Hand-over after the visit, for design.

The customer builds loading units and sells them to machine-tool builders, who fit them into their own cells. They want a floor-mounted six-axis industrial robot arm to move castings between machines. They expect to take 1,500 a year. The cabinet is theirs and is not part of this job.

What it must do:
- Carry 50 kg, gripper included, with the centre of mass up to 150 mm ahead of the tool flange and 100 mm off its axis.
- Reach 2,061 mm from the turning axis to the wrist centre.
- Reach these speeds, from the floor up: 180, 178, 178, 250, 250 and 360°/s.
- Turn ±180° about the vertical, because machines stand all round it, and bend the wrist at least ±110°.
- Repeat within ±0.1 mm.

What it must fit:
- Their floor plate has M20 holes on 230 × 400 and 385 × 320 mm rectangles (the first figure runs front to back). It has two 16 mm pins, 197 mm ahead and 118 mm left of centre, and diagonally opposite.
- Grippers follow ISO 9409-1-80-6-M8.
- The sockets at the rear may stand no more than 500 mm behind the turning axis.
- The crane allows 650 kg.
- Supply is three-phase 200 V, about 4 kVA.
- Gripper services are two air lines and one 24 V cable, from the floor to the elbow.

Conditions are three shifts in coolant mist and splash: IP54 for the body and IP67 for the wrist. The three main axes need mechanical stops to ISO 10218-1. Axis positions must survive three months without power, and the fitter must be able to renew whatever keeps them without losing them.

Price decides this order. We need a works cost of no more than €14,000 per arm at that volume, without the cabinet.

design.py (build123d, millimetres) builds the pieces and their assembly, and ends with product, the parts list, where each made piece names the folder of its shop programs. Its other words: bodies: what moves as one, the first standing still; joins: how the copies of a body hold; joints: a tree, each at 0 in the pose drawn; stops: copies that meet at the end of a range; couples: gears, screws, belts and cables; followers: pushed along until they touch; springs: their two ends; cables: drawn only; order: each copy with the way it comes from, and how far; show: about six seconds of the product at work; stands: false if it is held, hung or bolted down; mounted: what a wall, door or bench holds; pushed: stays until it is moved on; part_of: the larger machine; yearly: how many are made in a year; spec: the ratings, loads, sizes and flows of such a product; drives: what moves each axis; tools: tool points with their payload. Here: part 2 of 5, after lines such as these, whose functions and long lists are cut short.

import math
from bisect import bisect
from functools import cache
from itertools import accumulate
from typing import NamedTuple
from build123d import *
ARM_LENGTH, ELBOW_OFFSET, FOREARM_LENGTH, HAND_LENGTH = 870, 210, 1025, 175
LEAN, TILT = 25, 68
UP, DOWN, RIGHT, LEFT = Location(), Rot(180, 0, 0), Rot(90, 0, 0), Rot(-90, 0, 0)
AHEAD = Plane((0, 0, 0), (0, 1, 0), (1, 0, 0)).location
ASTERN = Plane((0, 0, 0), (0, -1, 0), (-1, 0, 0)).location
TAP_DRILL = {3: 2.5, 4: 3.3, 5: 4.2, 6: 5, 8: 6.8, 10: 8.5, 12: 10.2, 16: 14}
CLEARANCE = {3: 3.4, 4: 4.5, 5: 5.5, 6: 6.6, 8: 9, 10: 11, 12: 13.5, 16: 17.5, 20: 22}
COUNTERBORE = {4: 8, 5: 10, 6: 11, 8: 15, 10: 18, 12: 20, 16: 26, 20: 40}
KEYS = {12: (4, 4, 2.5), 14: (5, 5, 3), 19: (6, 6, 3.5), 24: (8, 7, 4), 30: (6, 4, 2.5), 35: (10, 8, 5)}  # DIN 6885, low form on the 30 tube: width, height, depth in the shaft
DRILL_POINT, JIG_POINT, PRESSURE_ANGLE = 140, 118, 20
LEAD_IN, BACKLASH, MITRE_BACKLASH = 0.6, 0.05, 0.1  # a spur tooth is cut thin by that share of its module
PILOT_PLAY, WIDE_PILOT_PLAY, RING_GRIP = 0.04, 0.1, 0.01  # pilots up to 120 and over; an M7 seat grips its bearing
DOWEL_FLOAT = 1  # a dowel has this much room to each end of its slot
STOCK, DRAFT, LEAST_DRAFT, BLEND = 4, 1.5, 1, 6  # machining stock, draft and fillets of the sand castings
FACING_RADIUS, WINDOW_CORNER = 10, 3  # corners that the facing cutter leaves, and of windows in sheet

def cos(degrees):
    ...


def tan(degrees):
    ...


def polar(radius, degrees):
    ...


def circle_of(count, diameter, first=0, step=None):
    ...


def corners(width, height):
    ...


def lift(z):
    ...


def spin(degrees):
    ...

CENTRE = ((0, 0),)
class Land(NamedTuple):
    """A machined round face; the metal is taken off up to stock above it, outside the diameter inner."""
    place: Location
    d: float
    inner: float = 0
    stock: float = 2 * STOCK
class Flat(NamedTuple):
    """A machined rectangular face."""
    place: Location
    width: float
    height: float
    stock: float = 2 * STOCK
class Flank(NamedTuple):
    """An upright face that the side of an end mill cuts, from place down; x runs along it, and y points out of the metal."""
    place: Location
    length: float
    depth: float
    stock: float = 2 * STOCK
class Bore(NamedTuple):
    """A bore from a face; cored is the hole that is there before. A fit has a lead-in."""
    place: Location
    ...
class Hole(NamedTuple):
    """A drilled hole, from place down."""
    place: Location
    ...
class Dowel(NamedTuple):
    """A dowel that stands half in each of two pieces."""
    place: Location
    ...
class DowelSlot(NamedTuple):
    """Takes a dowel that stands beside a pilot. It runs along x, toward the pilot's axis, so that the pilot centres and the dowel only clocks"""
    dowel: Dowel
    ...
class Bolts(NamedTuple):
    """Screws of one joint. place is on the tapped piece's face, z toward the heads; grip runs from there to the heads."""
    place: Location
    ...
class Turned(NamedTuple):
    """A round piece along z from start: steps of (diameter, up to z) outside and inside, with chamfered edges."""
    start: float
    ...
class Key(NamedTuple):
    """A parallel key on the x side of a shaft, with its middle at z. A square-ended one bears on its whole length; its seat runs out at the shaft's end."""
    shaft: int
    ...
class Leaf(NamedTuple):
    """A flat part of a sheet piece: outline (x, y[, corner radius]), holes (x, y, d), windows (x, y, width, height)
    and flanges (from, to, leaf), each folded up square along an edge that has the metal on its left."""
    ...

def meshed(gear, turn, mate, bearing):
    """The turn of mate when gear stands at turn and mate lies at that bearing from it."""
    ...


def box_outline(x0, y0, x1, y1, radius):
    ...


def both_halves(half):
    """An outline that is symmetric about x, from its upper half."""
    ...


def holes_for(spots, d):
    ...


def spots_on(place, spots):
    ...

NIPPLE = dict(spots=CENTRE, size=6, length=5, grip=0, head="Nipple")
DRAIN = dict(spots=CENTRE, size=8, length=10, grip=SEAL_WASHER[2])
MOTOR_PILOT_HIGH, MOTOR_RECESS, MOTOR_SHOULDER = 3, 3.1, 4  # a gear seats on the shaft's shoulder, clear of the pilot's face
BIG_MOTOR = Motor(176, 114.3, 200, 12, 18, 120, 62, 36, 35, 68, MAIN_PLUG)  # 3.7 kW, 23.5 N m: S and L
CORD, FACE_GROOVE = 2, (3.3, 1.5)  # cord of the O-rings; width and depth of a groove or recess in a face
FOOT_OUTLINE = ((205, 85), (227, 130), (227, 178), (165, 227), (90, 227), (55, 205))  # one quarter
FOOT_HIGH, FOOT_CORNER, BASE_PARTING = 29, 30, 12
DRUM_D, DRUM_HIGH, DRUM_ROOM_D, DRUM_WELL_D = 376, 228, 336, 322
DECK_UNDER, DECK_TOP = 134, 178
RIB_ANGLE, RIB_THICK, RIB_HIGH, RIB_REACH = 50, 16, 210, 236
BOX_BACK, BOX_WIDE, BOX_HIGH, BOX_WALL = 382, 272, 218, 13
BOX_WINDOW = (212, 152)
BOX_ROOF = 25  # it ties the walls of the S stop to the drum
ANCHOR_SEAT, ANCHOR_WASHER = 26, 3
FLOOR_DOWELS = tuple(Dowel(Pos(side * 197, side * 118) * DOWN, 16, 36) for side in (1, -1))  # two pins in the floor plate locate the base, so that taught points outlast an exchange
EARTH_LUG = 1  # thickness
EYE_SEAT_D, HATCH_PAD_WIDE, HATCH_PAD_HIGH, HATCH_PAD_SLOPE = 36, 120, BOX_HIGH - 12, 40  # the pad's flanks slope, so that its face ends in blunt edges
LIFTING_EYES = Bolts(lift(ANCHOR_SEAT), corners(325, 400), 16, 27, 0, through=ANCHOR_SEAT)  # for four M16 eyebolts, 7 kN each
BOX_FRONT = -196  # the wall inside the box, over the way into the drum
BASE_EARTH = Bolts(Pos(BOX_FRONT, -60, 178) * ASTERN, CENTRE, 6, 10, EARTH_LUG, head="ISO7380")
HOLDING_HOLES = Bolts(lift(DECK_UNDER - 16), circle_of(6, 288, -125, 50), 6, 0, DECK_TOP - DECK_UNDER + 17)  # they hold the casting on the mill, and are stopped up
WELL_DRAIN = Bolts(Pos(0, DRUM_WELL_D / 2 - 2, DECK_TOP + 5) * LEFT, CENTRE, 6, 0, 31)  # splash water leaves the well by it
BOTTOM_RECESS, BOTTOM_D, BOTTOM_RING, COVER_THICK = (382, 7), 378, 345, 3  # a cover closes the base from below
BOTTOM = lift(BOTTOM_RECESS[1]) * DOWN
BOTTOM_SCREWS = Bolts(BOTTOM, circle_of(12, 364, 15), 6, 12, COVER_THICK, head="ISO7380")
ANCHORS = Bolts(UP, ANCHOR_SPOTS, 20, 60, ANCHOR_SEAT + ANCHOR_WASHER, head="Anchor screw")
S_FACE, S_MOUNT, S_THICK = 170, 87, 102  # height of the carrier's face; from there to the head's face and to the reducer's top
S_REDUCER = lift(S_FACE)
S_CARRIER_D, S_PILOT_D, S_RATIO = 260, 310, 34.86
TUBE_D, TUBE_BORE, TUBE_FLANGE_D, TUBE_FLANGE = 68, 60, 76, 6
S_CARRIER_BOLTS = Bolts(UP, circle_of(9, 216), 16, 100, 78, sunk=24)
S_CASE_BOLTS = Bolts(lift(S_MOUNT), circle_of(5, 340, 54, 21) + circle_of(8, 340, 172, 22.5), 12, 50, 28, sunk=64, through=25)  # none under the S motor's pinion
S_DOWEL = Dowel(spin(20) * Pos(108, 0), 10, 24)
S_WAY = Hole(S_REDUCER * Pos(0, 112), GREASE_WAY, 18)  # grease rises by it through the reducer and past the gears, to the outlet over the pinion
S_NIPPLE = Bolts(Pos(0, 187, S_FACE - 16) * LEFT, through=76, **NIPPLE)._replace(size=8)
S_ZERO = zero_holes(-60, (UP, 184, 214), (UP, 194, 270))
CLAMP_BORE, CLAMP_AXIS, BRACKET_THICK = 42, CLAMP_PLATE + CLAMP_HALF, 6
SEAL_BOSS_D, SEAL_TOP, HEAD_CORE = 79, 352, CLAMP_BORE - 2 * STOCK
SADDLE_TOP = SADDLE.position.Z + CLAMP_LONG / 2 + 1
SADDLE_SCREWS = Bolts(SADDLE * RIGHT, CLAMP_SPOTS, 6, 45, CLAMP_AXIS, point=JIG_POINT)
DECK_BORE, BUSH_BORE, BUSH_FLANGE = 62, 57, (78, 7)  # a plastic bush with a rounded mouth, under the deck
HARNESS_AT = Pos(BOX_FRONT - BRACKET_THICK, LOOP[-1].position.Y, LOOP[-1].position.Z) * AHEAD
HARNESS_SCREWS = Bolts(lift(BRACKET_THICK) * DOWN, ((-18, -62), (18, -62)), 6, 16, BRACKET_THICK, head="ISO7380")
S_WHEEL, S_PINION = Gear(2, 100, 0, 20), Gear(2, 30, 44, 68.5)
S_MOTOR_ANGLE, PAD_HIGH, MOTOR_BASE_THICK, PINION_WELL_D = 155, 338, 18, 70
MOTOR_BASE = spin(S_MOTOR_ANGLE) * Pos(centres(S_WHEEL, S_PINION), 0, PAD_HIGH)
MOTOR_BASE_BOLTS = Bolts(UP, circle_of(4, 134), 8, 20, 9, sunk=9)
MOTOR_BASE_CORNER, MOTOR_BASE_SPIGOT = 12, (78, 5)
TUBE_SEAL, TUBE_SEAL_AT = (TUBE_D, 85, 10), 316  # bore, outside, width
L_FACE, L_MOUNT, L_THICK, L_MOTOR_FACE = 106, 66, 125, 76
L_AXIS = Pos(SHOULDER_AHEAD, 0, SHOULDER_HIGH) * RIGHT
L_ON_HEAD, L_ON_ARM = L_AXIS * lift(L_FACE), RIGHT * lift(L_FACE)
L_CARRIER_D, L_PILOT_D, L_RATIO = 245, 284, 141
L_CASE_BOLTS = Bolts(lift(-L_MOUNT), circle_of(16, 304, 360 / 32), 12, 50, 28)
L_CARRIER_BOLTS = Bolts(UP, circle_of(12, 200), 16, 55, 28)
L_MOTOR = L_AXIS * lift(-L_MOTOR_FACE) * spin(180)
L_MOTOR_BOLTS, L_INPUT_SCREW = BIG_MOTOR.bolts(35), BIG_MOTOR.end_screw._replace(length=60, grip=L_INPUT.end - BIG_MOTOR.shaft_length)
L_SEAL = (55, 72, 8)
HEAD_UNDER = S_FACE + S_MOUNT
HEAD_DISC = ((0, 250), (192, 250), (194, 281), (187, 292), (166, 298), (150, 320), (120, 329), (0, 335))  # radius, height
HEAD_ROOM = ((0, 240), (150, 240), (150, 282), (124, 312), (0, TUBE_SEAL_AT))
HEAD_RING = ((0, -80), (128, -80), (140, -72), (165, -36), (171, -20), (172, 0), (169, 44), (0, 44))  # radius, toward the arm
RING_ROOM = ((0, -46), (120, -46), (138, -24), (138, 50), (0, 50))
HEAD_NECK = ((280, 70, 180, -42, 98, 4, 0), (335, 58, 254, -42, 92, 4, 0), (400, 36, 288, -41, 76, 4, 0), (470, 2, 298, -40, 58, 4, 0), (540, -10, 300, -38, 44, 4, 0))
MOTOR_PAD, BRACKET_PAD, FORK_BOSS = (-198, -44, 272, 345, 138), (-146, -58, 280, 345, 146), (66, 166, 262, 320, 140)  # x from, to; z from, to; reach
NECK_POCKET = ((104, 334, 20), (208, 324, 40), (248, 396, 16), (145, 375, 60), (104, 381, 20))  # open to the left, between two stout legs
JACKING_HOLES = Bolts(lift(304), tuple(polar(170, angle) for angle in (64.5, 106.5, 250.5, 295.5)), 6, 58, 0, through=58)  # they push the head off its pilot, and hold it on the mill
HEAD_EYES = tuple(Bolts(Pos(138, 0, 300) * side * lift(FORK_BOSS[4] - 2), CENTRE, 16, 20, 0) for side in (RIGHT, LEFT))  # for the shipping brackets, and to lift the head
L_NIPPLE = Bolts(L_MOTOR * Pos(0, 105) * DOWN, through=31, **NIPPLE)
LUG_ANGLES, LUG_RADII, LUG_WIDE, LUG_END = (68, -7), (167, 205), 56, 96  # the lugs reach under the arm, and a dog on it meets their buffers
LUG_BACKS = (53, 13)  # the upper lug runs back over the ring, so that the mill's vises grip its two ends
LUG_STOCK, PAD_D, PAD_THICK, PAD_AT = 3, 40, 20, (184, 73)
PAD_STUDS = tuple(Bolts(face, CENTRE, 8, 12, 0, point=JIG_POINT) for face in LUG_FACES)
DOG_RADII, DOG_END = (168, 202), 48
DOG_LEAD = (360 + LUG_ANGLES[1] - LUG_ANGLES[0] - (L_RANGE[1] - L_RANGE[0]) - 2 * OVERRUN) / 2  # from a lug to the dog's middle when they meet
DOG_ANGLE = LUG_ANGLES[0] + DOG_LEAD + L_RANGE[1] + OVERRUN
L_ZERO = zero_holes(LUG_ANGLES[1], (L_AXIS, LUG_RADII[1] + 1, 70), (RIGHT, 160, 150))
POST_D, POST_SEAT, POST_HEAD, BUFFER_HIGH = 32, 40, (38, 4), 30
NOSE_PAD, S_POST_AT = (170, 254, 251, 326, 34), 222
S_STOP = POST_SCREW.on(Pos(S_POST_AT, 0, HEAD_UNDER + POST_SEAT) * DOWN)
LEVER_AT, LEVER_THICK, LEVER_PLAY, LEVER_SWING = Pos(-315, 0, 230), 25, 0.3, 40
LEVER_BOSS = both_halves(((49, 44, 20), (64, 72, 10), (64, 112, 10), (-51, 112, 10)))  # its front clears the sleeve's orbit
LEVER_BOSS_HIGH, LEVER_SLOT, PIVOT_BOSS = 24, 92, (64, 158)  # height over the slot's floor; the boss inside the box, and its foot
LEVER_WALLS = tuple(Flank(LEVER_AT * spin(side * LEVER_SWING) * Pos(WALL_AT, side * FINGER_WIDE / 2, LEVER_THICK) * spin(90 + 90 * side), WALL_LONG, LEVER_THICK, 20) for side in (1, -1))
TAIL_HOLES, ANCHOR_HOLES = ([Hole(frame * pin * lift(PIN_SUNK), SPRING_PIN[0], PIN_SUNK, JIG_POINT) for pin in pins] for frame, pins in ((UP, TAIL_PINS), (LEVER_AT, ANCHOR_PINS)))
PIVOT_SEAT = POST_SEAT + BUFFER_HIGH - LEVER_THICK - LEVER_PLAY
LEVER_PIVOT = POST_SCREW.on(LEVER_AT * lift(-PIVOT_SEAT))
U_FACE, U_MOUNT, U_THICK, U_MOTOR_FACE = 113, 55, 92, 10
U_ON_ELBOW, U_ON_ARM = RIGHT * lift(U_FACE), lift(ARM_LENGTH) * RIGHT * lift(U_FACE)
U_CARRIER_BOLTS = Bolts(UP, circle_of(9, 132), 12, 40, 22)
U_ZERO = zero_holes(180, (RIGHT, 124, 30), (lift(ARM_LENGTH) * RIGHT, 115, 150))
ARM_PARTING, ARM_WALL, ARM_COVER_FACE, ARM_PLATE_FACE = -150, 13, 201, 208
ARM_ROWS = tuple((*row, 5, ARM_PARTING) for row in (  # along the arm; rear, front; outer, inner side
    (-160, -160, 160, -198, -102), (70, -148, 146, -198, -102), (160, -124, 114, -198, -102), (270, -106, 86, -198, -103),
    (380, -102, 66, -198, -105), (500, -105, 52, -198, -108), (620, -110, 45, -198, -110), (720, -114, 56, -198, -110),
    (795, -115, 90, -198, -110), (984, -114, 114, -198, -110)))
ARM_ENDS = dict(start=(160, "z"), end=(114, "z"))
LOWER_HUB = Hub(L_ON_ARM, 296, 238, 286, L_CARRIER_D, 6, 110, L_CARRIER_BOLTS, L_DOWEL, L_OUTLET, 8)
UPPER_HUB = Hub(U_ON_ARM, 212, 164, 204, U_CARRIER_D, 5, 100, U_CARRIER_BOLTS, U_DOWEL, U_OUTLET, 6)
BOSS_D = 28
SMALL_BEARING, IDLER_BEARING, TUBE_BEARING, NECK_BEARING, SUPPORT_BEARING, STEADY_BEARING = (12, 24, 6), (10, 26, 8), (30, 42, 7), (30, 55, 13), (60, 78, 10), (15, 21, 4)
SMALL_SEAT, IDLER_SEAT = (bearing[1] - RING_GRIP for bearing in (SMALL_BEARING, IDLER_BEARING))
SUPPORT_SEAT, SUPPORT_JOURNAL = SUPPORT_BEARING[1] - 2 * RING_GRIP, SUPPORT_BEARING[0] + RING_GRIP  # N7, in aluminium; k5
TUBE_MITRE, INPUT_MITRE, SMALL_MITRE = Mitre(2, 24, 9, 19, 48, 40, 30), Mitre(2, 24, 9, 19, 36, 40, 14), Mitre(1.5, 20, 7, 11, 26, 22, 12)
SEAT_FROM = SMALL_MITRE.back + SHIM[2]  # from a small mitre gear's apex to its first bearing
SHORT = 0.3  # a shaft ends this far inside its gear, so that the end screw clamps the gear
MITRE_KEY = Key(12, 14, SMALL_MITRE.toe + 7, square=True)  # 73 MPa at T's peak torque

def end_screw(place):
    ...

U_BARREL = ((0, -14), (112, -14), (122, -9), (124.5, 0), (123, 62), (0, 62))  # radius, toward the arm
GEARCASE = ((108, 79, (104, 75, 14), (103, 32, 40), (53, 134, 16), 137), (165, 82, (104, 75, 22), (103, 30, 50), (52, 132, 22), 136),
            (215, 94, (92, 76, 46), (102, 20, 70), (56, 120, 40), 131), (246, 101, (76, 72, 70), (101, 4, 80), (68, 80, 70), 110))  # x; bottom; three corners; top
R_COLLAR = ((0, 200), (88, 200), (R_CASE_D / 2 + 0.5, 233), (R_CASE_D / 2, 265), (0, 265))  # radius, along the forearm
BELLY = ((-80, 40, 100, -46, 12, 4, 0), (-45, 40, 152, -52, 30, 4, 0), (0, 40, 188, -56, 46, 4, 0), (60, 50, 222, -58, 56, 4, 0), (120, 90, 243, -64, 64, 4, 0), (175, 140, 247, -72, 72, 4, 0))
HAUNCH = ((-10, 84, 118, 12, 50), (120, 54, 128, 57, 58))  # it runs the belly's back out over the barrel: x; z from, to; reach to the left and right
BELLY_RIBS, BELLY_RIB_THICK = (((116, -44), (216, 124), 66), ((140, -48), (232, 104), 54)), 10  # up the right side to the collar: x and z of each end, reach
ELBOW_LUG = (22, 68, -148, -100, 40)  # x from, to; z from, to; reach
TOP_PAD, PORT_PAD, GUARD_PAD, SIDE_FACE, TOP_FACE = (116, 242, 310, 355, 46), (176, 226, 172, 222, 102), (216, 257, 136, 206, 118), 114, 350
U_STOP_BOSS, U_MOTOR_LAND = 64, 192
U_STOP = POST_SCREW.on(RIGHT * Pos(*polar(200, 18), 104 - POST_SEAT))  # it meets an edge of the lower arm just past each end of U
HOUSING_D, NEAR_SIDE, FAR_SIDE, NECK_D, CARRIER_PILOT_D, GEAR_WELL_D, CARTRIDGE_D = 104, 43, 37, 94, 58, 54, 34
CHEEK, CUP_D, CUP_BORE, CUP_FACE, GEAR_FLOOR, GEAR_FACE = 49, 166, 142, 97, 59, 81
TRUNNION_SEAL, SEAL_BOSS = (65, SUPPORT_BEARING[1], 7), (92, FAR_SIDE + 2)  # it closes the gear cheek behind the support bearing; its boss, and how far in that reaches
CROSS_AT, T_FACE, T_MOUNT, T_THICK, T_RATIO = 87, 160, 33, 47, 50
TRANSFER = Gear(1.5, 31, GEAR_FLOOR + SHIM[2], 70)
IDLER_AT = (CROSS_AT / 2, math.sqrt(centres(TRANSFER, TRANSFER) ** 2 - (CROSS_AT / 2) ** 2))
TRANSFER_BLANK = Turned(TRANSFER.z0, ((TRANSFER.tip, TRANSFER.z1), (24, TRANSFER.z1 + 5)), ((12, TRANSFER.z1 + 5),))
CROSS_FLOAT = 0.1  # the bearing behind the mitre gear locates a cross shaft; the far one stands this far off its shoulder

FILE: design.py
BEARING_BORES = ((SMALL_SEAT, SEAT_FROM + SMALL_BEARING[2]), (21, GEAR_FLOOR - SMALL_BEARING[2] - CROSS_FLOAT), (SMALL_SEAT, GEAR_FLOOR))
TRUNNION = Turned(SEAT_FROM, ((CARTRIDGE_D - PILOT_PLAY, FAR_SIDE), (TRUNNION_SEAL[0], CHEEK), (SUPPORT_JOURNAL, GEAR_FLOOR)), BEARING_BORES)
TRUNNION_BOLTS = Bolts(lift(FAR_SIDE), circle_of(4, 46, 45), 5, 25, 16, sunk=6)
CARTRIDGE_SEAT, CARTRIDGE_FLANGE_D = 50, 54
CARTRIDGE = Turned(SEAT_FROM, ((CARTRIDGE_D - PILOT_PLAY, CARTRIDGE_SEAT), (CARTRIDGE_FLANGE_D, GEAR_FLOOR)), BEARING_BORES)
CARTRIDGE_BOLTS = Bolts(lift(CARTRIDGE_SEAT), circle_of(4, 43, 45), 4, 12, 4.5, sunk=4.5)
CROSS_SHAFT = Turned(SMALL_MITRE.toe + SHORT, ((12, SEAT_FROM + SMALL_BEARING[2]), (16, GEAR_FLOOR - SMALL_BEARING[2]), (12, TRANSFER_BLANK.end - SHORT)))
CROSS_KEYS = (MITRE_KEY, MITRE_KEY._replace(z=TRANSFER_BLANK.end - 7))
CROSS_SCREWS = (end_screw(lift(CROSS_SHAFT.start) * DOWN), end_screw(lift(CROSS_SHAFT.end)))
CROSS_AXIS = Pos(CROSS_AT, 0, 0) * LEFT
GEAR_CHEEK = ((-62, 0, 58), (-58, 64, 56), (56, 66, 60), (124, 44, 20), (124, 0, 0))  # one half
NEAR_CHEEK = ((-20, 76, 0), (34, 76, 40), (126, 48, 18), (126, 0, 0))
GASKET_SQUEEZE, GEAR_GASKET, PANEL_GASKET, GEAR_COVER_THICK = 0.8, 1, 1.5, 5
GEAR_COVER_SCREWS = Bolts(UP, ((-52, 0), (-14, 53), (-14, -53), (60, 54), (60, -54), (111, 33), (111, -33)), 4, 12, GEAR_COVER_THICK + GEAR_GASKET * GASKET_SQUEEZE, head="ISO7380")
GEAR_NIPPLE, GEAR_OUTLET = (Bolts(Pos(*spot, GEAR_COVER_THICK), through=GEAR_COVER_THICK, **port) for spot, port in (((100, -16), NIPPLE), ((-28, 0), DRAIN)))

# How the gears stand so that their teeth mesh.
S_PINION_TURN = S_MOTOR_ANGLE - 90 - meshed(S_WHEEL, 0, S_PINION, S_MOTOR_ANGLE)
CROSS_TURN = 180 / SMALL_MITRE.teeth
IDLER_BEARING_ANGLE = math.degrees(math.atan2(IDLER_AT[1], IDLER_AT[0]))
IDLER_TURN = meshed(TRANSFER, CROSS_TURN, TRANSFER, 180 - IDLER_BEARING_ANGLE)
AXIS_TURN = meshed(TRANSFER, IDLER_TURN, TRANSFER, 180 + IDLER_BEARING_ANGLE)
INNER_TURN = AXIS_TURN + TILT - CROSS_TURN
TUBE_TURN = 180 / TUBE_MITRE.teeth

# ---------------------------------------------------------------- conduit, clamps and brackets
CONDUIT_D, BOX_THICK = CLAMP_BORE, 2
PLATE_FACE = Pos(0, -ARM_PLATE_FACE, 0) * RIGHT
LOWER_CLAMP_AT, UPPER_CLAMP_AT = (-32, 202), (-70, 506)
LOWER_PLATE_SCREWS = Bolts(PLATE_FACE, ((-92, 172), (22, 172), (-78, 290), (28, 290)), 6, 16, BRACKET_THICK, head="ISO7380")
UPPER_PLATE_SCREWS = Bolts(PLATE_FACE, ((4, 492), (4, 668), (-72, 668), (-72, 560)), 6, 16, BRACKET_THICK, head="ISO7380")
LOWER_PLATE = Leaf(((-138, 82, 6), (28, 82, 6), (52, 308, 6), (-112, 308, 6), (-146, 250, 20)), holes_for(LOWER_PLATE_SCREWS.spots, CLEARANCE[6]))
UPPER_PLATE = Leaf(((-110, 472, 6), (24, 472, 6), (28, 688, 6), (-92, 688, 6)), holes_for(UPPER_PLATE_SCREWS.spots, CLEARANCE[6]))
HEAD_BRACKET_SCREWS = Bolts(lift(PAD_HIGH), ((-116, -118), (-78, -118)), 8, 20, BRACKET_THICK)
POST_X, POST_Y, POST_HIGH, GUARD_Y, HEAD_CLAMP_AT = -176, -60, 164, -284, (-170, -246)
HEAD_BRACKET = Leaf(((-200, GUARD_Y), (-96, GUARD_Y), (-96, -200, 10), (-62, -140, 10), (-62, -102, 8), (-196, -102, 3), (-196, POST_Y - 35, 3), (POST_X, POST_Y - 35),
                     (POST_X, POST_Y + 35), (-226, POST_Y + 35, 10), (-226, -190, 10), (-200, -230, 10)), holes_for(HEAD_BRACKET_SCREWS.spots, CLEARANCE[8]),
                    flanges=(((-200, GUARD_Y), (-96, GUARD_Y), Leaf(((0, 0), (104, 0), (104, 6, 2), (206, 6, 14), (206, 40, 14), (112, 38, 6), (98, 56, 10), (0, 56, 12)))),
                             ((POST_X, POST_Y - 35), (POST_X, POST_Y + 35), Leaf(((0, 0), (70, 0), (70, POST_HIGH, 8), (0, POST_HIGH, 8))))))
POST_CLAMP_AT = (35, 142)
GUARD_AHEAD, GUARD_OUT, GUARD_FOOT, GUARD_CLAMP_AT = 182, 290, (222, 346), (251, 282)
GUARD = Rot(0, LEAN, 0) * Plane((GUARD_AHEAD, 0, 0), (0, -1, 0), (-1, 0, 0)).location
GUARD_ROOT = SIDE_FACE + 2 * BRACKET_THICK
ELBOW_GUARD = Leaf(((GUARD_ROOT, GUARD_FOOT[0]), (252, GUARD_FOOT[0], 10), (252, 120, 8), (GUARD_OUT, 120), (GUARD_OUT, 318), (262, 318, 6), (236, GUARD_FOOT[1], 10), (GUARD_ROOT, GUARD_FOOT[1])),
                   flanges=(((GUARD_OUT, 120), (GUARD_OUT, 318), Leaf(((0, 0), (198, 0), (198, 64, 12), (0, 64, 12)))),
                            ((GUARD_ROOT, GUARD_FOOT[1]), (GUARD_ROOT, GUARD_FOOT[0]), Leaf(((0, 0), (124, 0), (124, 16, 8), (72, 38, 10), (0, 38, 10)), holes_for(((16, 26), (54, 26)), CLEARANCE[6])))))
# The junction box is a tray with its ends welded in, and a flat lid that presses a foam gasket on to its rim.
BOX_AT, BOX_LONG, BOX_ACROSS, LID_THICK = Pos(178, 0, TOP_FACE), 144, 104, 3
SPACER_HIGH, SPACER_SPOTS, FOAM, FOAM_SQUEEZE = 70, corners(92, 70), 4, 0.3
LID = BOX_AT * lift(BOX_THICK + SPACER_HIGH)
RIM_HIGH = BOX_THICK + SPACER_HIGH - FOAM * (1 - FOAM_SQUEEZE)
SPACERS = Bolts(BOX_AT, SPACER_SPOTS, 6, 12, BOX_THICK, head="Spacer")
LID_WASHER = (6.4, 12, 1.6)
LID_SCREWS = Bolts(LID, SPACER_SPOTS, 6, 12, LID_THICK + LID_WASHER[2], head="ISO7380")
EARTH_SPOT = (24, -25)
ELBOW_EARTH = Bolts(BOX_AT * Pos(*EARTH_SPOT) * spin(180), CENTRE, 6, 12, BOX_THICK + EARTH_LUG, head="ISO7380")
LEADS = {"R": ((7.5, 7.5, 11), (0, 19, 6.5)), "B": ((7.5, -7.5, 11), (19, 0, 6.5)),  # power and encoder leads of the four upper motors in their grommet: to the left, up, diameter
         "T": ((-7.5, -7.5, 11), (0, -19, 6.5)), "U": ((-7.5, 7.5, 13), (-19, 0, 6.5))}
JUNCTION, JUNCTION_FOOT, JUNCTION_AT = (36, 56, 58), (12, 3), Pos(-16, 0)  # plug block of the upper harness, its foot, and where its front stands
JUNCTION_SCREWS = Bolts(BOX_AT * JUNCTION_AT, ((JUNCTION_FOOT[0] / 2, 16), (JUNCTION_FOOT[0] / 2, -16)), 4, 12, BOX_THICK + JUNCTION_FOOT[1], head="ISO7380")
BULKHEAD_D, GROMMET_D, GROMMET_HIGH = 16, 50, 35
TRAY_SIDE, TRAY_END, WALL_HIGH = BOX_ACROSS / 2 - 2 * BOX_THICK, BOX_LONG / 2 - BOX_THICK, RIM_HIGH - 2 * BOX_THICK
USER_SPOTS = ((64, 16), (64, 46), (88, 31))
TRAY_WALL = Leaf(((0, 0), (2 * TRAY_END, 0), (2 * TRAY_END, WALL_HIGH), (0, WALL_HIGH)))
TRAY = Leaf(box_outline(-TRAY_END, -TRAY_SIDE, TRAY_END, TRAY_SIDE, 0),
            holes_for((*SPACER_SPOTS, EARTH_SPOT), CLEARANCE[6]) + holes_for(spots_on(JUNCTION_AT, JUNCTION_SCREWS.spots), CLEARANCE[4]),
            flanges=(((-TRAY_END, -TRAY_SIDE), (TRAY_END, -TRAY_SIDE), TRAY_WALL), ((TRAY_END, TRAY_SIDE), (-TRAY_END, TRAY_SIDE), TRAY_WALL._replace(holes=holes_for(USER_SPOTS, BULKHEAD_D + 0.5)))))
BOX_END = Leaf(((-BOX_ACROSS / 2, 0, 2 * BOX_THICK), (BOX_ACROSS / 2, 0, 2 * BOX_THICK), (BOX_ACROSS / 2, RIM_HIGH), (-BOX_ACROSS / 2, RIM_HIGH)), ((0, GROMMET_HIGH, GROMMET_D),))
BOX_ENDS = tuple(BOX_AT * side * lift(TRAY_END) for side in (AHEAD, ASTERN))
BOX_LID = Leaf(box_outline(-BOX_LONG / 2 - 2, -BOX_ACROSS / 2 - 2, BOX_LONG / 2 + 2, BOX_ACROSS / 2 + 2, 4), holes_for(SPACER_SPOTS, CLEARANCE[6]))
LID_GASKET = Leaf(BOX_LID.outline, windows=((0, 0, BOX_LONG - 16, BOX_ACROSS - 16),))

# ---------------------------------------------------------------- connector panel and battery hatch
BOX_FACE = Pos(-BOX_BACK, 0, 115) * ASTERN
SQUEEZED = PANEL_GASKET * GASKET_SQUEEZE  # what is left of the gaskets under panel, sockets and bulkhead fittings
SEATED = lift(-(PANEL_GASKET + SQUEEZED) / 2)
PANEL = BOX_FACE * lift(SQUEEZED)
PANEL_SIZE, PANEL_THICK = (258, 198), 4
PANEL_SCREWS = Bolts(BOX_FACE, corners(236, 176) + ((0, 88), (0, -88), (118, 0), (-118, 0)), 6, 16, SQUEEZED + PANEL_THICK, head="ISO7380")
PANEL_SOCKETS = POWER_SOCKET, UPPER_SOCKET, ENCODER_SOCKET = (80, 0, 108, 130), (-80, 0, 108, 130), (0, 22, 60, 83)  # sizes 24B, 24B and 10B: x, y, window length, screw pitch
SOCKET_WINDOW, SOCKET_SCREWS_APART, SOCKET_FLANGE, SOCKET_RIM = 35, 32, 4.8, 11
STIRRUP_WIDE, STIRRUP_THICK = 57, 3  # each housing has a stirrup at either end, which swings lengthwise; 23 are left between neighbours
SOCKET_BOLTS = tuple(Bolts(Pos(x, y, PANEL_THICK), corners(SOCKET_SCREWS_APART, pitch), 4, 10, SQUEEZED + SOCKET_FLANGE, through=PANEL_THICK) for x, y, _, pitch in PANEL_SOCKETS)
PANEL_USER_SPOTS = ((-32, -62), (0, -62), (32, -62))
# The encoders' battery and its board are on a hatch in the left side of the box, and come out with it on a slack lead.
HATCH_FACE, HATCH_SIZE, HATCH_WINDOW = Pos(-312, BOX_WIDE / 2 + 1, 117) * LEFT * spin(180), (108, 166), (72, 130)
HATCH = HATCH_FACE * lift(SQUEEZED)
HATCH_SCREWS = PANEL_SCREWS._replace(place=HATCH_FACE, spots=corners(90, 148) + ((45, 0), (-45, 0)))
BOARD_AT, BOARD_SIZE, BOARD_THICK, STANDOFF = Pos(0, 20) * spin(-90), (80, 56), 1.6, (4.2, 12)
BOARD_SPOTS, BOARD_INLET, SPARE_INLET, BOARD_OUTLET = corners(70, 46), (24, 14), (24, -14), (-24, 0)
HEADER = (6, 7.5, 6.4)  # one at each inlet: the fresh pack is plugged in before the old one is unplugged
BOARD = HATCH * BOARD_AT * lift(PANEL_THICK - STANDOFF[1]) * DOWN
BOARD_SCREWS = Bolts(BOARD, BOARD_SPOTS, 3, 8, BOARD_THICK)
BATTERY_AT, BATTERY_SIZE, CLIP_FLOOR = Pos(0, -41) * spin(90), (34, 58, 20), 12
SCREW_SEAL, BULKHEAD_SEAL = (4.2, 8, 1), (BULKHEAD_D, 21, PANEL_GASKET)
BATTERY_SCREWS = Bolts(BATTERY_AT, ((0, 14), (0, -14)), 4, 10, PANEL_THICK + SCREW_SEAL[2])
PANEL_LEAF = Leaf(box_outline(-PANEL_SIZE[0] / 2, -PANEL_SIZE[1] / 2, PANEL_SIZE[0] / 2, PANEL_SIZE[1] / 2, 10),
                  holes_for(PANEL_SCREWS.spots, CLEARANCE[6]) + holes_for(PANEL_USER_SPOTS, BULKHEAD_D + 0.5),
                  tuple((x, y, SOCKET_WINDOW, long) for x, y, long, _ in PANEL_SOCKETS))
PANEL_GASKET_LEAF = Leaf(PANEL_LEAF.outline, holes_for(PANEL_SCREWS.spots, CLEARANCE[6]), ((0, 0, *BOX_WINDOW),))
HATCH_GASKET = Leaf(box_outline(-HATCH_SIZE[0] / 2, -HATCH_SIZE[1] / 2, HATCH_SIZE[0] / 2, HATCH_SIZE[1] / 2, 8), holes_for(HATCH_SCREWS.spots, CLEARANCE[6]), ((0, 0, *HATCH_WINDOW),))
HATCH_LEAF = Leaf(HATCH_GASKET.outline, HATCH_GASKET.holes + holes_for(spots_on(BOARD_AT, BOARD_SPOTS), STANDOFF[0]) + holes_for(spots_on(BATTERY_AT, BATTERY_SCREWS.spots), CLEARANCE[4]))

BOARD_HOLE, SOCKET_BACK, BULKHEAD_NECK = 3.2, 22, 16
SPACER_TAP = LID_SCREWS._replace(place=lift(SPACER_HIGH), spots=CENTRE)
MOTOR_WASHER, PINION_WASHER = (8.4, 24, 2), (8.4, 44, 2)


# ================================================================ sketches and features
def outline(points):
    """A polygon; a third number rounds that corner."""
    with BuildSketch() as shape:
        Polygon(*[p[:2] for p in points], align=None)
        for x, y, *radius in points:
            if radius and radius[0]:
                fillet(shape.vertices().sort_by_distance((x, y, 0))[0], radius[0])
    face = shape.sketch.face()
    return face if face.normal_at().Z > 0 else -face


def revolved(points, place=UP, mode=Mode.ADD):
    """Revolves (radius, z[, corner radius]) about the z axis of place."""
    revolve(place * RIGHT * outline(points), Axis(place), mode=mode)


def turn(piece, place=UP, mode=Mode.ADD):
    bore = piece.contour(True) if piece.inside else [(0, piece.start), (0, piece.end)]
    revolved(piece.contour() + bore[::-1], place, mode)


def ring(bore, outside, z0, z1, place=UP, mode=Mode.ADD):
    revolved(((bore / 2, z0), (outside / 2, z0), (outside / 2, z1), (bore / 2, z1)), place, mode)


def pull(face, place, amount, mode=Mode.ADD, taper=0):
    """Extrudes a face from place along its z axis."""
    extrude(place * face, abs(amount), dir=Plane(place).z_dir * math.copysign(1, amount), taper=taper, mode=mode)


def rectangle(width, height, radius=0):
    return outline(box_outline(-width / 2, -height / 2, width / 2, height / 2, radius))


def hexagon(flats):
    return outline([polar(flats / 2 / cos(30), 60 * k) for k in range(6)])


def slot(length, width):
    with BuildSketch() as shape:
        SlotOverall(length, width)
    return shape.sketch.face()


def pad(x0, x1, z0, z1, reach, place=RIGHT):
    """A drafted boss with round corners and chamfered edges that grows from the parting plane y = 0, to the right or the left."""
    flip = 1 if place is RIGHT else -1
    centre = place * Pos((x0 + x1) / 2, flip * (z0 + z1) / 2)
    levels = [(0, 0), (reach - 3, reach * tan(DRAFT)), (reach, reach * tan(DRAFT) + 3)]
    loft([centre * lift(z) * rectangle(x1 - x0 - 2 * less, z1 - z0 - 2 * less, 12 - less) for z, less in levels], ruled=True)


def cone_boss(d, place, high, mode=Mode.ADD):
    less = high * tan(DRAFT + 0.5)
    revolved(((0, 0), (d / 2 + less, 0), (d / 2, high, 2), (0, high)), place, mode)


def blend(casting, radius=BLEND):
    """Fillets the foot of the feature that was added last."""
    fillet(casting.edges(Select.NEW), radius)


def roof(place, reach):
    """Drafts a face that stands square to the parting plane: it falls away on both sides of the x axis of place."""
    fall = -reach * tan(LEAST_DRAFT)
    pull(outline(((-reach, fall), (0, 0), (reach, fall), (reach, 9), (-reach, 9))), place * AHEAD * lift(-reach), 2 * reach, Mode.SUBTRACT)


def sink(points, place, spots):
    """Cuts one hole of that half section at each spot."""
    hole = Solid.revolve(RIGHT * outline(points), 360, Axis.Z)
    add([place * Pos(x, y) * hole for x, y in spots], mode=Mode.SUBTRACT)


def point_of(d, angle=DRILL_POINT):
    return d / 2 / tan(angle / 2)


def tapped(bolts):
    r, core = bolts.size / 2, TAP_DRILL[bolts.size] / 2
    if bolts.thread == bolts.through:
        return sink(((0, 0), (r, 0), (r, -bolts.thread), (0, -bolts.thread)), bolts.place, bolts.spots)
    sink(((0, 0), (r, 0), (r, -bolts.thread), (core, -bolts.thread), (core, -bolts.drilled), (0, -bolts.drilled - point_of(2 * core, bolts.point))), bolts.place, bolts.spots)


def cleared(bolts):
    r, big, top = CLEARANCE[bolts.size] / 2, COUNTERBORE.get(bolts.size, 0) / 2, bolts.grip + bolts.sunk
    sink(((0, 0), (r, 0), (r, bolts.grip)) + ((big, bolts.grip), (big, top)) * bool(bolts.sunk) + ((0, top),), bolts.place, bolts.spots)


def reamed(dowel):
    r, core, deep = dowel.d / 2, dowel.d / 2 - 0.1, dowel.depth
    sink(((0, 0), (r, 0), (r, -deep), (core, -deep), (core, -deep - 1), (0, -deep - 1 - point_of(2 * core))), dowel.place, CENTRE)


def slotted(cut):
    r, deep = cut.wide / 2, cut.dowel.depth
    half = ((r + LEAD_IN, 0), (r, -LEAD_IN), (r, -deep))
    sink(((0, 0), *half, (0, -deep)), cut.place, ((-DOWEL_FLOAT, 0), (DOWEL_FLOAT, 0)))
    pull(outline((*half, *((-y, z) for y, z in reversed(half)))), cut.place * AHEAD * lift(-DOWEL_FLOAT), 2 * DOWEL_FLOAT, Mode.SUBTRACT)


def machine(cuts):
    """Takes the machined faces, bores and holes out of a casting."""
    for cut in cuts:
        if isinstance(cut, Land):
            ring(cut.inner, cut.d, 0, cut.stock, cut.place, Mode.SUBTRACT)
        elif isinstance(cut, Flat):
            pull(rectangle(cut.width, cut.height, FACING_RADIUS), cut.place, cut.stock, Mode.SUBTRACT)
        elif isinstance(cut, Flank):
            pull(rectangle(cut.length, cut.stock), cut.place * Pos(0, cut.stock / 2), -cut.depth, Mode.SUBTRACT)
        elif isinstance(cut, Bore):
            r, lead = cut.d / 2, LEAD_IN * cut.fit
            sink(((0, 0), (r + lead, 0)) + ((r, -lead),) * cut.fit + ((r, -cut.depth), (0, -cut.depth)), cut.place, CENTRE)
        elif isinstance(cut, Hole):
            sink(((0, 0), (cut.d / 2, 0), (cut.d / 2, -cut.depth), (0, -cut.depth - point_of(cut.d, cut.point))), cut.place, CENTRE)
        elif isinstance(cut, Dowel):
            reamed(cut)
        elif isinstance(cut, DowelSlot):
            slotted(cut)
        else:
            tapped(cut)


def keyseat(key):
    pull(slot(key.seat, KEYS[key.shaft][0]), key.place, KEYS[key.shaft][1], Mode.SUBTRACT)


def keyway(shaft, z0, z1):
    reach = Key(shaft, 0, 0).keyway
    pull(rectangle(reach, KEYS[shaft][0]), Pos(reach / 2, 0, z0), z1 - z0, Mode.SUBTRACT)


def o_ring_groove(d, z):
    """For an O-ring on a pilot of diameter d."""
    ring(d - 1.6 * CORD, d + 1, z - 0.7 * CORD, z + 0.7 * CORD, mode=Mode.SUBTRACT)


def ring_recess(place, d, depth, cored=0):
    """A pilot bore with a recess at its mouth for an O-ring of bore d + 1."""
    wide, deep = FACE_GROOVE
    return Bore(place, d + 2 * wide, deep, cored, False), Bore(place * lift(-deep), d, depth - deep, cored)


def face_groove(place, bore):
    wide, deep = FACE_GROOVE
    return Land(place * lift(-deep), bore + CORD + wide, bore + CORD - wide, deep)


def post_seat(screw, depth=POST_SEAT):
    """The bore and tapped hole of a stop post."""
    return Bore(screw.place * lift(depth), POST_D, depth), screw


def tooth_gap(module, teeth, backlash):
    """The room between two involute teeth, on the x axis."""
    pitch = module * teeth / 2
    base, root, tip = pitch * cos(PRESSURE_ANGLE), pitch - 1.25 * module, pitch + 1.2 * module

    def involute(r):
        angle = math.acos(min(base / r, 1))
        return math.tan(angle) - angle

    def flank(r, side):
        return polar(r, side * math.degrees((math.pi * module / 2 + backlash) / (2 * pitch) - involute(pitch) + involute(r)))

    start = max(root, base)
    with BuildSketch() as gap:
        with BuildLine():
            for side in (1, -1):
                ThreePointArc(*[flank(r, side) for r in (start, (start + tip) / 2, tip)])
                if start > root:
                    Line(flank(root, side), flank(start, side))
            for r in (root, tip):
                Line(flank(r, 1), flank(r, -1))
        make_face()
    return gap.sketch.face()


def cut_teeth(gear):
    gap = tooth_gap(gear.module, gear.teeth, gear.backlash)
    extrude([lift(gear.z0) * spin(360 * (k + 0.5) / gear.teeth) * gap for k in range(gear.teeth)], gear.z1 - gear.z0, dir=(0, 0, 1), mode=Mode.SUBTRACT)


def leaf_face(leaf):
    with BuildSketch() as shape:
        add(outline(leaf.outline))
        for x, y, d in leaf.holes:
            with Locations((x, y)):
                Circle(d / 2, mode=Mode.SUBTRACT)
        for x, y, width, height in leaf.windows:
            with Locations((x, y)):
                RectangleRounded(width, height, WINDOW_CORNER, mode=Mode.SUBTRACT)
    return shape.sketch.face()


def edge_frame(a, b):
    """At the end b of a flange's edge: x back along the edge, y out of the metal."""
    return Pos(*b) * spin(math.degrees(math.atan2(a[1] - b[1], a[0] - b[0])))


def flange_frame(leaf, index, thick):
    """The outer face of a flange; the inner bend radius is one thickness."""
    a, b, _ = leaf.flanges[index]
    return edge_frame(a, b) * Pos(0, 2 * thick, 2 * thick) * RIGHT


def fold(leaf, thick):
    pull(leaf_face(leaf), UP, thick)
    for index, (a, b, flange) in enumerate(leaf.flanges):
        edge, long = edge_frame(a, b), math.dist(a, b)
        revolve(edge * RIGHT * Pos(long / 2, thick / 2) * rectangle(long, thick), Axis((edge * lift(2 * thick)).position, Plane(edge).x_dir), 90)
        pull(leaf_face(flange), flange_frame(leaf, index, thick), thick)


# Flowing bodies are lofted through rows (x, y0, y1, z0, z1, fullness, parting height).
def section(x, y0, y1, z0, z1, n, mid, slope):
    """The outline across X at x; n is 2 for an ellipse and 6 for nearly square. Both halves lean in from mid by slope."""
    y, half, edges = (y0 + y1) / 2, (y1 - y0) / 2, []
    for high in (z1 - mid, z0 - mid):
        lean = min(slope * abs(high), 0.6 * half)
        turns = [k * math.pi / 400 for k in range(401)]
        rise = [abs(math.sin(t)) ** (2 / n) if 0 < k < 400 else 0 for k, t in enumerate(turns)]
        fine = [Vector(x, y + (half - lean * r) * math.copysign(abs(math.cos(t)) ** (2 / n), math.cos(t)), mid + high * r) for t, r in zip(turns, rise)]
        run = [0, *accumulate((b - a).length for a, b in zip(fine, fine[1:]))]
        spots = [(bisect(run, s := run[-1] * k / 12) - 1, s) for k in range(1, 12)]
        points = [fine[0], *(fine[i] + (fine[i + 1] - fine[i]) * ((s - run[i]) / (run[i + 1] - run[i])) for i, s in spots), fine[-1]]
        ways = [Vector(0, -lean, way * high).normalized() * (run[-1] / 12) for way in (1, -1)]
        edges.append(Edge.make_spline(points, ways, parameters=list(range(13)), scale=False))
    return Wire(edges)


def barrel(row, depth):
    """Rows that close an end as a barrel about z."""
    x, y0, y1, z0, z1, n, mid = row
    y, rows = (y0 + y1) / 2, []
    for f in (0.12, 0.2, 0.3, 0.4, 0.5, 0.6, 0.7, 0.8, 0.87, 0.93, 0.97, 0.99, 1):
        fz = 1 - (1 - f) ** 4 * 1.3
        rows.append((x + depth * (1 - math.sqrt(1 - f * f)), y + (y0 - y) * f, y + (y1 - y) * f, mid + (z0 - mid) * fz, mid + (z1 - mid) * fz, n, mid))
    return rows


def even(rows):
    """Rows at even steps, on curves that pass through the given ones and never overshoot them."""
    steps = [math.hypot(b[0] - a[0], max(abs(v - u) for u, v in zip(a[1:5], b[1:5]))) for a, b in zip(rows, rows[1:])]
    rates = [[(v - u) / h for u, v in zip(a, b)] for a, b, h in zip(rows, rows[1:], steps)]
    slopes = [rates[0], *([2 * p * q / (p + q) if p * q > 0 else 0 for p, q in zip(a, b)] for a, b in zip(rates, rates[1:])), rates[-1]]
    out, count = [], min(max(round(sum(steps) / 30), 10), 44)
    for i in range(count):
        s, k = i * sum(steps) / (count - 1), 0
        while k < len(steps) - 1 and s > steps[k]:
            s, k = s - steps[k], k + 1
        t, h = s / steps[k], steps[k]
        out.append([(1 + 2 * t) * (1 - t) ** 2 * a + t * (1 - t) ** 2 * h * p + t * t * (3 - 2 * t) * b + t * t * (t - 1) * h * q
                    for a, b, p, q in zip(rows[k], rows[k + 1], slopes[k], slopes[k + 1])])
    return out


def flowing(rows, wall=0.0, start=None, end=None, mode=Mode.ADD):
    """Lofts rows (z, x0, x1, y0, y1, n, parting) along z, drawn along y; with wall, the room inside."""
    rows = list(rows)
    if wall:
        def slope(k, i):
            a, b = rows[max(k - 1, 0)], rows[min(k + 1, len(rows) - 1)]
            return (b[i] - a[i]) / (b[0] - a[0])
        rows = [(r[0], *(r[i] + wall * math.hypot(1, slope(k, i)) * (1 if i % 2 else -1) for i in range(1, 5)), *r[5:]) for k, r in enumerate(rows)]
    if start:
        rows = barrel((rows[0][0] + wall, *rows[0][1:]), start[0] - wall) + rows[1:]
    if end:
        rows = rows[:-1] + barrel((rows[-1][0] - wall, *rows[-1][1:]), wall - end[0])[::-1]
    rows = even(rows)
    near = [(rows[max(k - 1, 0)], rows[min(k + 1, len(rows) - 1)]) for k in range(len(rows))]
    steep = [min(math.hypot(1, max(abs(b[1] - a[1]), abs(b[2] - a[2])) / (b[0] - a[0])), 4) for a, b in near]
    upright = Plane((0, 0, 0), (0, 0, 1), (0, 1, 0))
    loft([Face(upright * section(*row, tan(DRAFT) * s)) for row, s in zip(rows, steep)], mode=mode)

# ================================================================ castings: skin, cored room, machined features
@cache
def base_skin():
    quarter = [(x, y, FOOT_CORNER) for x, y in FOOT_OUTLINE]
    foot = outline(both_halves(quarter + [(-x, y, r) for x, y, r in reversed(quarter)]))
    drum, lean, long = DRUM_D / 2, DRUM_HIGH * tan(DRAFT), BOX_BACK + STOCK + 2 - 60
    with BuildPart() as box:
        pull(rectangle(long, BOX_WIDE, 16), Pos(-60 - long / 2, 0, BASE_PARTING), BOX_HIGH - BASE_PARTING, taper=LEAST_DRAFT)
        fillet(box.faces().sort_by(Axis.Z)[-1].edges(), 8)
        pull(outline(LEVER_BOSS), LEVER_AT * lift(-16), LEVER_BOSS_HIGH + 16, taper=DRAFT)
        blend(box)
        flank = [(HATCH_PAD_WIDE / 2 - y / tan(HATCH_PAD_SLOPE), y) for y in (-6, 6)]
        pad = outline(((flank[0][0], -18), *flank, *((-x, y) for x, y in reversed(flank)), (-flank[0][0], -18)))
        pull(pad, Pos(HATCH_FACE.position.X, HATCH_FACE.position.Y, BASE_PARTING), HATCH_PAD_HIGH - BASE_PARTING, taper=LEAST_DRAFT)
    with BuildPart() as skin:
        revolved(((0, BASE_PARTING), (drum + 0.5, BASE_PARTING), (drum - lean + 1, DRUM_HIGH, 5), (0, DRUM_HIGH)))
        for angle in (RIB_ANGLE, -RIB_ANGLE, 180 - RIB_ANGLE, 180 + RIB_ANGLE):
            loft([spin(angle) * lift(z) * outline(box_outline(drum - 26, -thick / 2, reach, thick / 2, 4))
                  for z, reach, thick in ((BASE_PARTING, RIB_REACH, RIB_THICK + 4), (RIB_HIGH, drum - 10, RIB_THICK - 5))], ruled=True)
            blend(skin)
        pull(rectangle(36, 24, 5), Pos(0, S_NIPPLE.place.position.Y - 7, BASE_PARTING), S_FACE - BASE_PARTING, taper=LEAST_DRAFT)  # the grease nipple's pad
        blend(skin, 3)
        pull(foot, lift(BASE_PARTING), FOOT_HIGH - BASE_PARTING, taper=8)
        blend(skin)
        fillet(skin.faces().filter_by(Plane.XY).sort_by_distance((0, FOOT_OUTLINE[-1][1] - 5, FOOT_HIGH))[0].outer_wire().edges(), 4)
        extrude(lift(BASE_PARTING) * -foot, BASE_PARTING + STOCK, taper=2)
        add(box.part)
        revolved(((0, DECK_TOP), (DRUM_WELL_D / 2 - 1, DECK_TOP, 4), (DRUM_WELL_D / 2 + 1, DRUM_HIGH + 1), (0, DRUM_HIGH + 1)), mode=Mode.SUBTRACT)
    return skin.part


@cache
def base_room():
    with BuildPart() as room:
        revolved(((0, -2 * STOCK), (DRUM_ROOM_D / 2, -2 * STOCK), (DRUM_ROOM_D / 2, DECK_UNDER, 25), (TUBE_BORE / 2 - 2, DECK_UNDER), (TUBE_BORE / 2 - 2, DECK_TOP + 2), (0, DECK_TOP + 2)))
        wide, low, back = BOX_WIDE - 2 * BOX_WALL - 8, BASE_PARTING + BOX_WALL + 5, -BOX_BACK + 22
        side = outline(((back, low, 8), (-100, low), (-100, DECK_UNDER - 8), (BOX_FRONT, DECK_UNDER - 8, 10), (BOX_FRONT, BOX_HIGH - BOX_ROOF, 8), (back, BOX_HIGH - BOX_ROOF, 8)))
        pull(side, RIGHT * lift(-wide / 2), wide)
        pull(rectangle(*BOX_WINDOW, 12), BOX_FACE * lift(16), -50)
        pull(rectangle(*HATCH_WINDOW, 8), HATCH_FACE * lift(14), -40)
        cone_boss(PIVOT_BOSS[0], LEVER_AT * DOWN, LEVER_AT.position.Z - PIVOT_BOSS[1], Mode.SUBTRACT)
    return room.part


BASE_CUTS = (Flat(DOWN, 480, 480), *FLOOR_DOWELS, Flat(BOX_FACE, 300, 236, 12), Flat(HATCH_FACE, 136, 240),
             Bore(lift(DECK_TOP), S_CARRIER_D, DECK_TOP - S_FACE, TUBE_BORE - 4), Bore(S_REDUCER, TUBE_FLANGE_D, TUBE_FLANGE, TUBE_BORE - 4),
             Bore(S_REDUCER * lift(-TUBE_FLANGE), DECK_BORE, S_FACE - DECK_UNDER - TUBE_FLANGE + 1, TUBE_BORE - 4, False),
             S_CARRIER_BOLTS.on(S_REDUCER), DowelSlot(S_DOWEL.on(S_REDUCER)), S_WAY, PANEL_SCREWS, HATCH_SCREWS,
             Flank(Pos(0, S_NIPPLE.place.position.Y, DRUM_HIGH), 64, DRUM_HIGH - S_NIPPLE.place.position.Z + 8), *(Land(LIFTING_EYES.place * Pos(*spot), EYE_SEAT_D) for spot in LIFTING_EYES.spots),
             Bore(DOWN, *BOTTOM_RECESS, DRUM_ROOM_D - 20, False), face_groove(BOTTOM, BOTTOM_RING + FACE_GROOVE[0] - CORD), BOTTOM_SCREWS)
LEVER_CUTS = (Flat(LEVER_AT, 150, LEVER_SLOT, LEVER_THICK), *LEVER_WALLS, *post_seat(LEVER_PIVOT, PIVOT_SEAT))
BASE_JIG_CUTS = (LIFTING_EYES, S_NIPPLE, S_ZERO[0], BASE_EARTH, HARNESS_SCREWS.on(HARNESS_AT), *ANCHOR_HOLES)
BASE_HOLES = (ANCHORS._replace(grip=ANCHOR_SEAT, sunk=12),)


def make_base():
    with BuildPart() as piece:
        add(base_skin())
        add(base_room(), mode=Mode.SUBTRACT)
        machine((*BASE_CUTS, *LEVER_CUTS, *BASE_JIG_CUTS))
        for bolts in (*BASE_HOLES, HOLDING_HOLES, WELL_DRAIN):
            cleared(bolts)
    return piece.part


@cache
def head_skin():
    with BuildPart() as skin:
        revolved([(*p, 8 if 1 < k < 7 else 0) for k, p in enumerate(HEAD_DISC)])
        roof(lift(HEAD_DISC[0][1] + 1) * DOWN, 200)
        revolved([(*p, 12 if 0 < k < 5 else 0) for k, p in enumerate(HEAD_RING)], L_AXIS)
        flowing(HEAD_NECK)
        for angle, side, back in zip(LUG_ANGLES, (1, -1), LUG_BACKS):
            def lug(z, inner, less):
                stock = side * LUG_STOCK / 2
                return L_AXIS * spin(angle) * lift(z) * outline(box_outline(inner + less, stock - (LUG_WIDE + LUG_STOCK) / 2 + less, LUG_RADII[1] - less, stock + (LUG_WIDE + LUG_STOCK) / 2 - less, 6 - less))
            loft([lug(z, 135, less) for z, less in ((-back, 2), (3 - back, -0.8), (0, -2), (HEAD_RING[-1][1], -1))], ruled=True)
            loft([lug(z, LUG_RADII[0], less) for z, less in ((HEAD_RING[-1][1], -1), (LUG_END - 2, 0), (LUG_END, 2))], ruled=True)
        ring(0, SEAL_BOSS_D, TUBE_SEAL_AT, SEAL_TOP + 1)
        roof(lift(SEAL_TOP), SEAL_BOSS_D / 2 + 1)
        revolve(RIGHT * outline(((0, TUBE_SEAL_AT), (SEAL_BOSS_D / 2, TUBE_SEAL_AT), (SEAL_BOSS_D / 2, SADDLE_TOP - 4, 3), (0, SADDLE_TOP + 4))), Axis.Z, 180)
        pad(10, 80, TUBE_SEAL_AT, SADDLE_TOP - 4, 26, LEFT)  # it ties the saddle to the neck
        pad(*MOTOR_PAD, LEFT)
        pad(*MOTOR_PAD[:4], 40)
        pad(*BRACKET_PAD)
        for side in (RIGHT, LEFT):
            pad(*FORK_BOSS, side)
            pad(*NOSE_PAD, side)
    return skin.part


@cache
def head_room():
    with BuildPart() as room:
        revolved([(*p, 15 if 1 < k < 4 else 0) for k, p in enumerate(HEAD_ROOM)])
        ring(0, HEAD_CORE, HEAD_UNDER, SADDLE_TOP + 4)
        revolved([(*p, 15 if 0 < k < 3 else 0) for k, p in enumerate(RING_ROOM)], L_AXIS)
        ring(0, 52, -L_MOTOR_FACE - 2 * STOCK, 0, L_AXIS)
        pull(outline(NECK_POCKET), RIGHT * lift(22), -132)
    return room.part


def motor_seat(motor, place, seal, wall, cored):
    """Pilot recess, seal seat and shaft hole behind a motor's flange."""
    floor = place * lift(MOTOR_RECESS) * DOWN
    return (Bore(place * DOWN, motor.pilot, MOTOR_RECESS, cored), Bore(floor, seal[1], seal[2] + 1, cored), Bore(floor * lift(-seal[2] - 1), seal[0] + 7, wall - seal[2], cored, False))


HEAD_CUTS = (Land(lift(HEAD_UNDER) * DOWN, 400, 290, 12), Bore(lift(HEAD_UNDER) * DOWN, S_PILOT_D, S_THICK - S_MOUNT + 2, 300),
             Land(S_STOP.place * lift(POST_SEAT), 100), *post_seat(S_STOP),
             Land(lift(TUBE_SEAL_AT) * DOWN, 100, HEAD_CORE - 8, 3), Bore(lift(TUBE_SEAL_AT) * DOWN, TUBE_SEAL[1], TUBE_SEAL[2], HEAD_CORE),
             Bore(lift(TUBE_SEAL_AT + TUBE_SEAL[2]) * DOWN, TUBE_D + 2, 4, HEAD_CORE, False),
             Bore(lift(TUBE_SEAL_AT + TUBE_SEAL[2] + 4) * DOWN, CLAMP_BORE, SADDLE_TOP - TUBE_SEAL_AT - TUBE_SEAL[2], HEAD_CORE, False),
             Flat(Pos(-127, -4, PAD_HIGH), 172, 310), *ring_recess(MOTOR_BASE, MOTOR_BASE_SPIGOT[0], MOTOR_BASE_SPIGOT[1] + 1),
             Bore(MOTOR_BASE * lift(-MOTOR_BASE_SPIGOT[1] - 1), PINION_WELL_D, 50, 0, False), MOTOR_BASE_BOLTS.on(MOTOR_BASE), HEAD_BRACKET_SCREWS,
             Land(L_ON_HEAD * lift(-L_MOUNT), 330, 266), Bore(L_ON_HEAD * lift(-L_MOUNT), L_PILOT_D, 22, 276), L_CASE_BOLTS.on(L_ON_HEAD),
             Land(L_MOTOR * DOWN, 280, 44), *motor_seat(BIG_MOTOR, L_MOTOR, L_SEAL, 28, 52), L_MOTOR_BOLTS.on(L_MOTOR), L_NIPPLE)
RIGHT_EYE, LEFT_EYE = ((Land(eye.place, 32, stock=STOCK), eye) for eye in HEAD_EYES)
LUG_FLANKS = tuple(Flank(L_AXIS * spin(angle) * Pos(PAD_AT[0], side * LUG_WIDE / 2, LUG_END) * spin(90 - 90 * side), 50, LUG_END - DOG_END) for angle, side in zip(LUG_ANGLES, (1, -1)))
HEAD_JIG_CUTS = (*PAD_STUDS, SADDLE_SCREWS, S_ZERO[1], L_ZERO[0])
HEAD_HOLES = (S_CASE_BOLTS.on(S_REDUCER),)


def make_turning_head():
    with BuildPart() as piece:
        add(head_skin())
        add(head_room(), mode=Mode.SUBTRACT)
        machine((JACKING_HOLES, *HEAD_CUTS, *LUG_FLANKS, *RIGHT_EYE, *LEFT_EYE, *HEAD_JIG_CUTS))
        for bolts in HEAD_HOLES:
            cleared(bolts)
    return piece.part


@cache
def arm_skin():
    with BuildPart() as skin:
        flowing(ARM_ROWS, **ARM_ENDS)
        for hub in (LOWER_HUB, UPPER_HUB):
            middle = Pos(0, ARM_PARTING, hub.at.position.Z)
            cone_boss(hub.boss, middle * RIGHT, ARM_COVER_FACE + STOCK + ARM_PARTING)
            cone_boss(hub.pilot + 26, middle * LEFT, hub.at.position.Y - ARM_PARTING + hub.recess + STOCK)
            seat, well = hub.pilot / 2 - STOCK, hub.well / 2
            revolved(((0, 10), (well - 2, 10, 4), (well, -STOCK), (seat - 1, -STOCK, 2), (seat, -hub.recess - STOCK - 1), (0, -hub.recess - STOCK - 1)), hub.at, Mode.SUBTRACT)
        for x, z in LOWER_PLATE_SCREWS.spots + UPPER_PLATE_SCREWS.spots:
            cone_boss(BOSS_D, Pos(x, ARM_PARTING - 20, z) * RIGHT, ARM_PLATE_FACE + STOCK + ARM_PARTING - 20)
        dog, (near, far) = Pos(0, ARM_PARTING, 0) * RIGHT * spin(DOG_ANGLE), DOG_RADII

        def sector(inner, less):
            """Its flanks meet the buffers flat."""
            def corner(r, radius):
                return (*polar(r, DOG_LEAD - math.degrees(math.asin((LUG_WIDE / 2 + PAD_THICK + less) / r))), radius)
            return outline(both_halves(((inner, 0), corner(inner, 3), corner(far - less, 4), (far - less, 0, 60))))
        loft([dog * lift(z) * sector(140, less) for z, less in ((18, 6), (0, -2.2), (-44, -0.8))], ruled=True)
        loft([dog * lift(z) * sector(near + less, less) for z, less in ((-44, -0.8), (ARM_PARTING + DOG_END, 0.8))], ruled=True)
    return skin.part


@cache
def arm_room():
    with BuildPart() as room:
        flowing(ARM_ROWS, ARM_WALL, **ARM_ENDS)
        for hub in (LOWER_HUB, UPPER_HUB):
            floor = hub.bolts.grip + STOCK
            revolved(((0, -20), (hub.boss / 2 + 45, -20), (hub.boss / 2 + 4, floor), (0, floor)), hub.at, Mode.SUBTRACT)
            ring(0, hub.opening, -40, 2 * STOCK, hub.face)
    return room.part


def hub_cuts(hub):
    inner, circle = hub.at * lift(-hub.recess) * DOWN, 2 * math.hypot(*hub.bolts.spots[0])
    return (Land(inner, hub.pilot + 40, hub.pilot - 30), Bore(inner, hub.pilot, hub.recess, hub.well - 4), DowelSlot(hub.dowel.other_side().on(hub.at)),
            Land(hub.face, hub.boss + 8, hub.opening - 8), Land(hub.at * lift(hub.bolts.grip), circle + 2 * hub.bolts.size, circle - 2 * hub.bolts.size - 12), hub.cover_screws.on(hub.face))


ARM_CUTS = (*hub_cuts(LOWER_HUB), *hub_cuts(UPPER_HUB),
            *(Land(PLATE_FACE * Pos(*spot), BOSS_D + 6) for spot in LOWER_PLATE_SCREWS.spots + UPPER_PLATE_SCREWS.spots), LOWER_PLATE_SCREWS, UPPER_PLATE_SCREWS)
ARM_JIG_CUTS = (LOWER_HUB.outlet_way, UPPER_HUB.outlet_way, L_ZERO[1], U_ZERO[1])
ARM_HOLES = (L_CARRIER_BOLTS.on(L_ON_ARM), U_CARRIER_BOLTS.on(U_ON_ARM))


def make_lower_arm():
    with BuildPart() as piece:
        add(arm_skin())
        add(arm_room(), mode=Mode.SUBTRACT)
        machine(ARM_CUTS + ARM_JIG_CUTS)
        for bolts in (*ARM_HOLES, LOWER_HUB.vents, UPPER_HUB.vents):
            cleared(bolts)
    return piece.part


R_AXIS = lift(ELBOW_OFFSET)


def gearcase_section(x, bottom, low, side, high, top):
    half = ((low[0], -low[1], low[2]), side, high)
    points = ((0, -bottom, 60), *half, (0, top, 30), *((-y, z, r) for y, z, r in reversed(half)))
    return R_AXIS * AHEAD * lift(x) * outline(points)


@cache
def elbow_skin():
    with BuildPart() as skin:
        revolved([(*p, 6 if 0 < k < 3 else 0) for k, p in enumerate(U_BARREL)], RIGHT)
        loft([gearcase_section(*row) for row in GEARCASE])
        revolved(R_COLLAR, R_AXIS * AHEAD)
        roof(R_AXIS * AHEAD * lift(R_COLLAR[-1][1] - 1) * spin(90), 120)
        roof(R_AXIS * AHEAD * lift(GEARCASE[0][0] + 0.5) * DOWN * spin(90), 140)
        flowing(BELLY)
        loft([Face(RIGHT * section(x, z0, z1, -left, right, 4, 0, tan(DRAFT))) for x, z0, z1, left, right in HAUNCH])
        revolved(((0, U_MOTOR_FACE + STOCK + 0.5), (104, U_MOTOR_FACE + STOCK + 0.5, 8), (110, 80), (0, 80)), LEFT, Mode.SUBTRACT)
        for side in (RIGHT, LEFT):
            pad(*TOP_PAD, side)
        pad(*PORT_PAD, LEFT)
        pad(*GUARD_PAD)
        pad(*ELBOW_LUG)
        pad(*ELBOW_LUG[:4], 8, LEFT)
        cone_boss(U_STOP_BOSS, Pos(0, -U_STOP.place.position.Y, 0) * U_STOP.place, STOCK + POST_SEAT - U_STOP.place.position.Y)
        blend(skin)
        for start, end, reach in BELLY_RIBS:
            along, long = RIGHT * edge_frame(start, end), math.dist(start, end)
            loft([along * Pos(long / 2, 0, y) * slot(long + more, BELLY_RIB_THICK + more) for y, more in ((0, 4), (reach - 2, 0), (reach, -4))], ruled=True)
    return skin.part
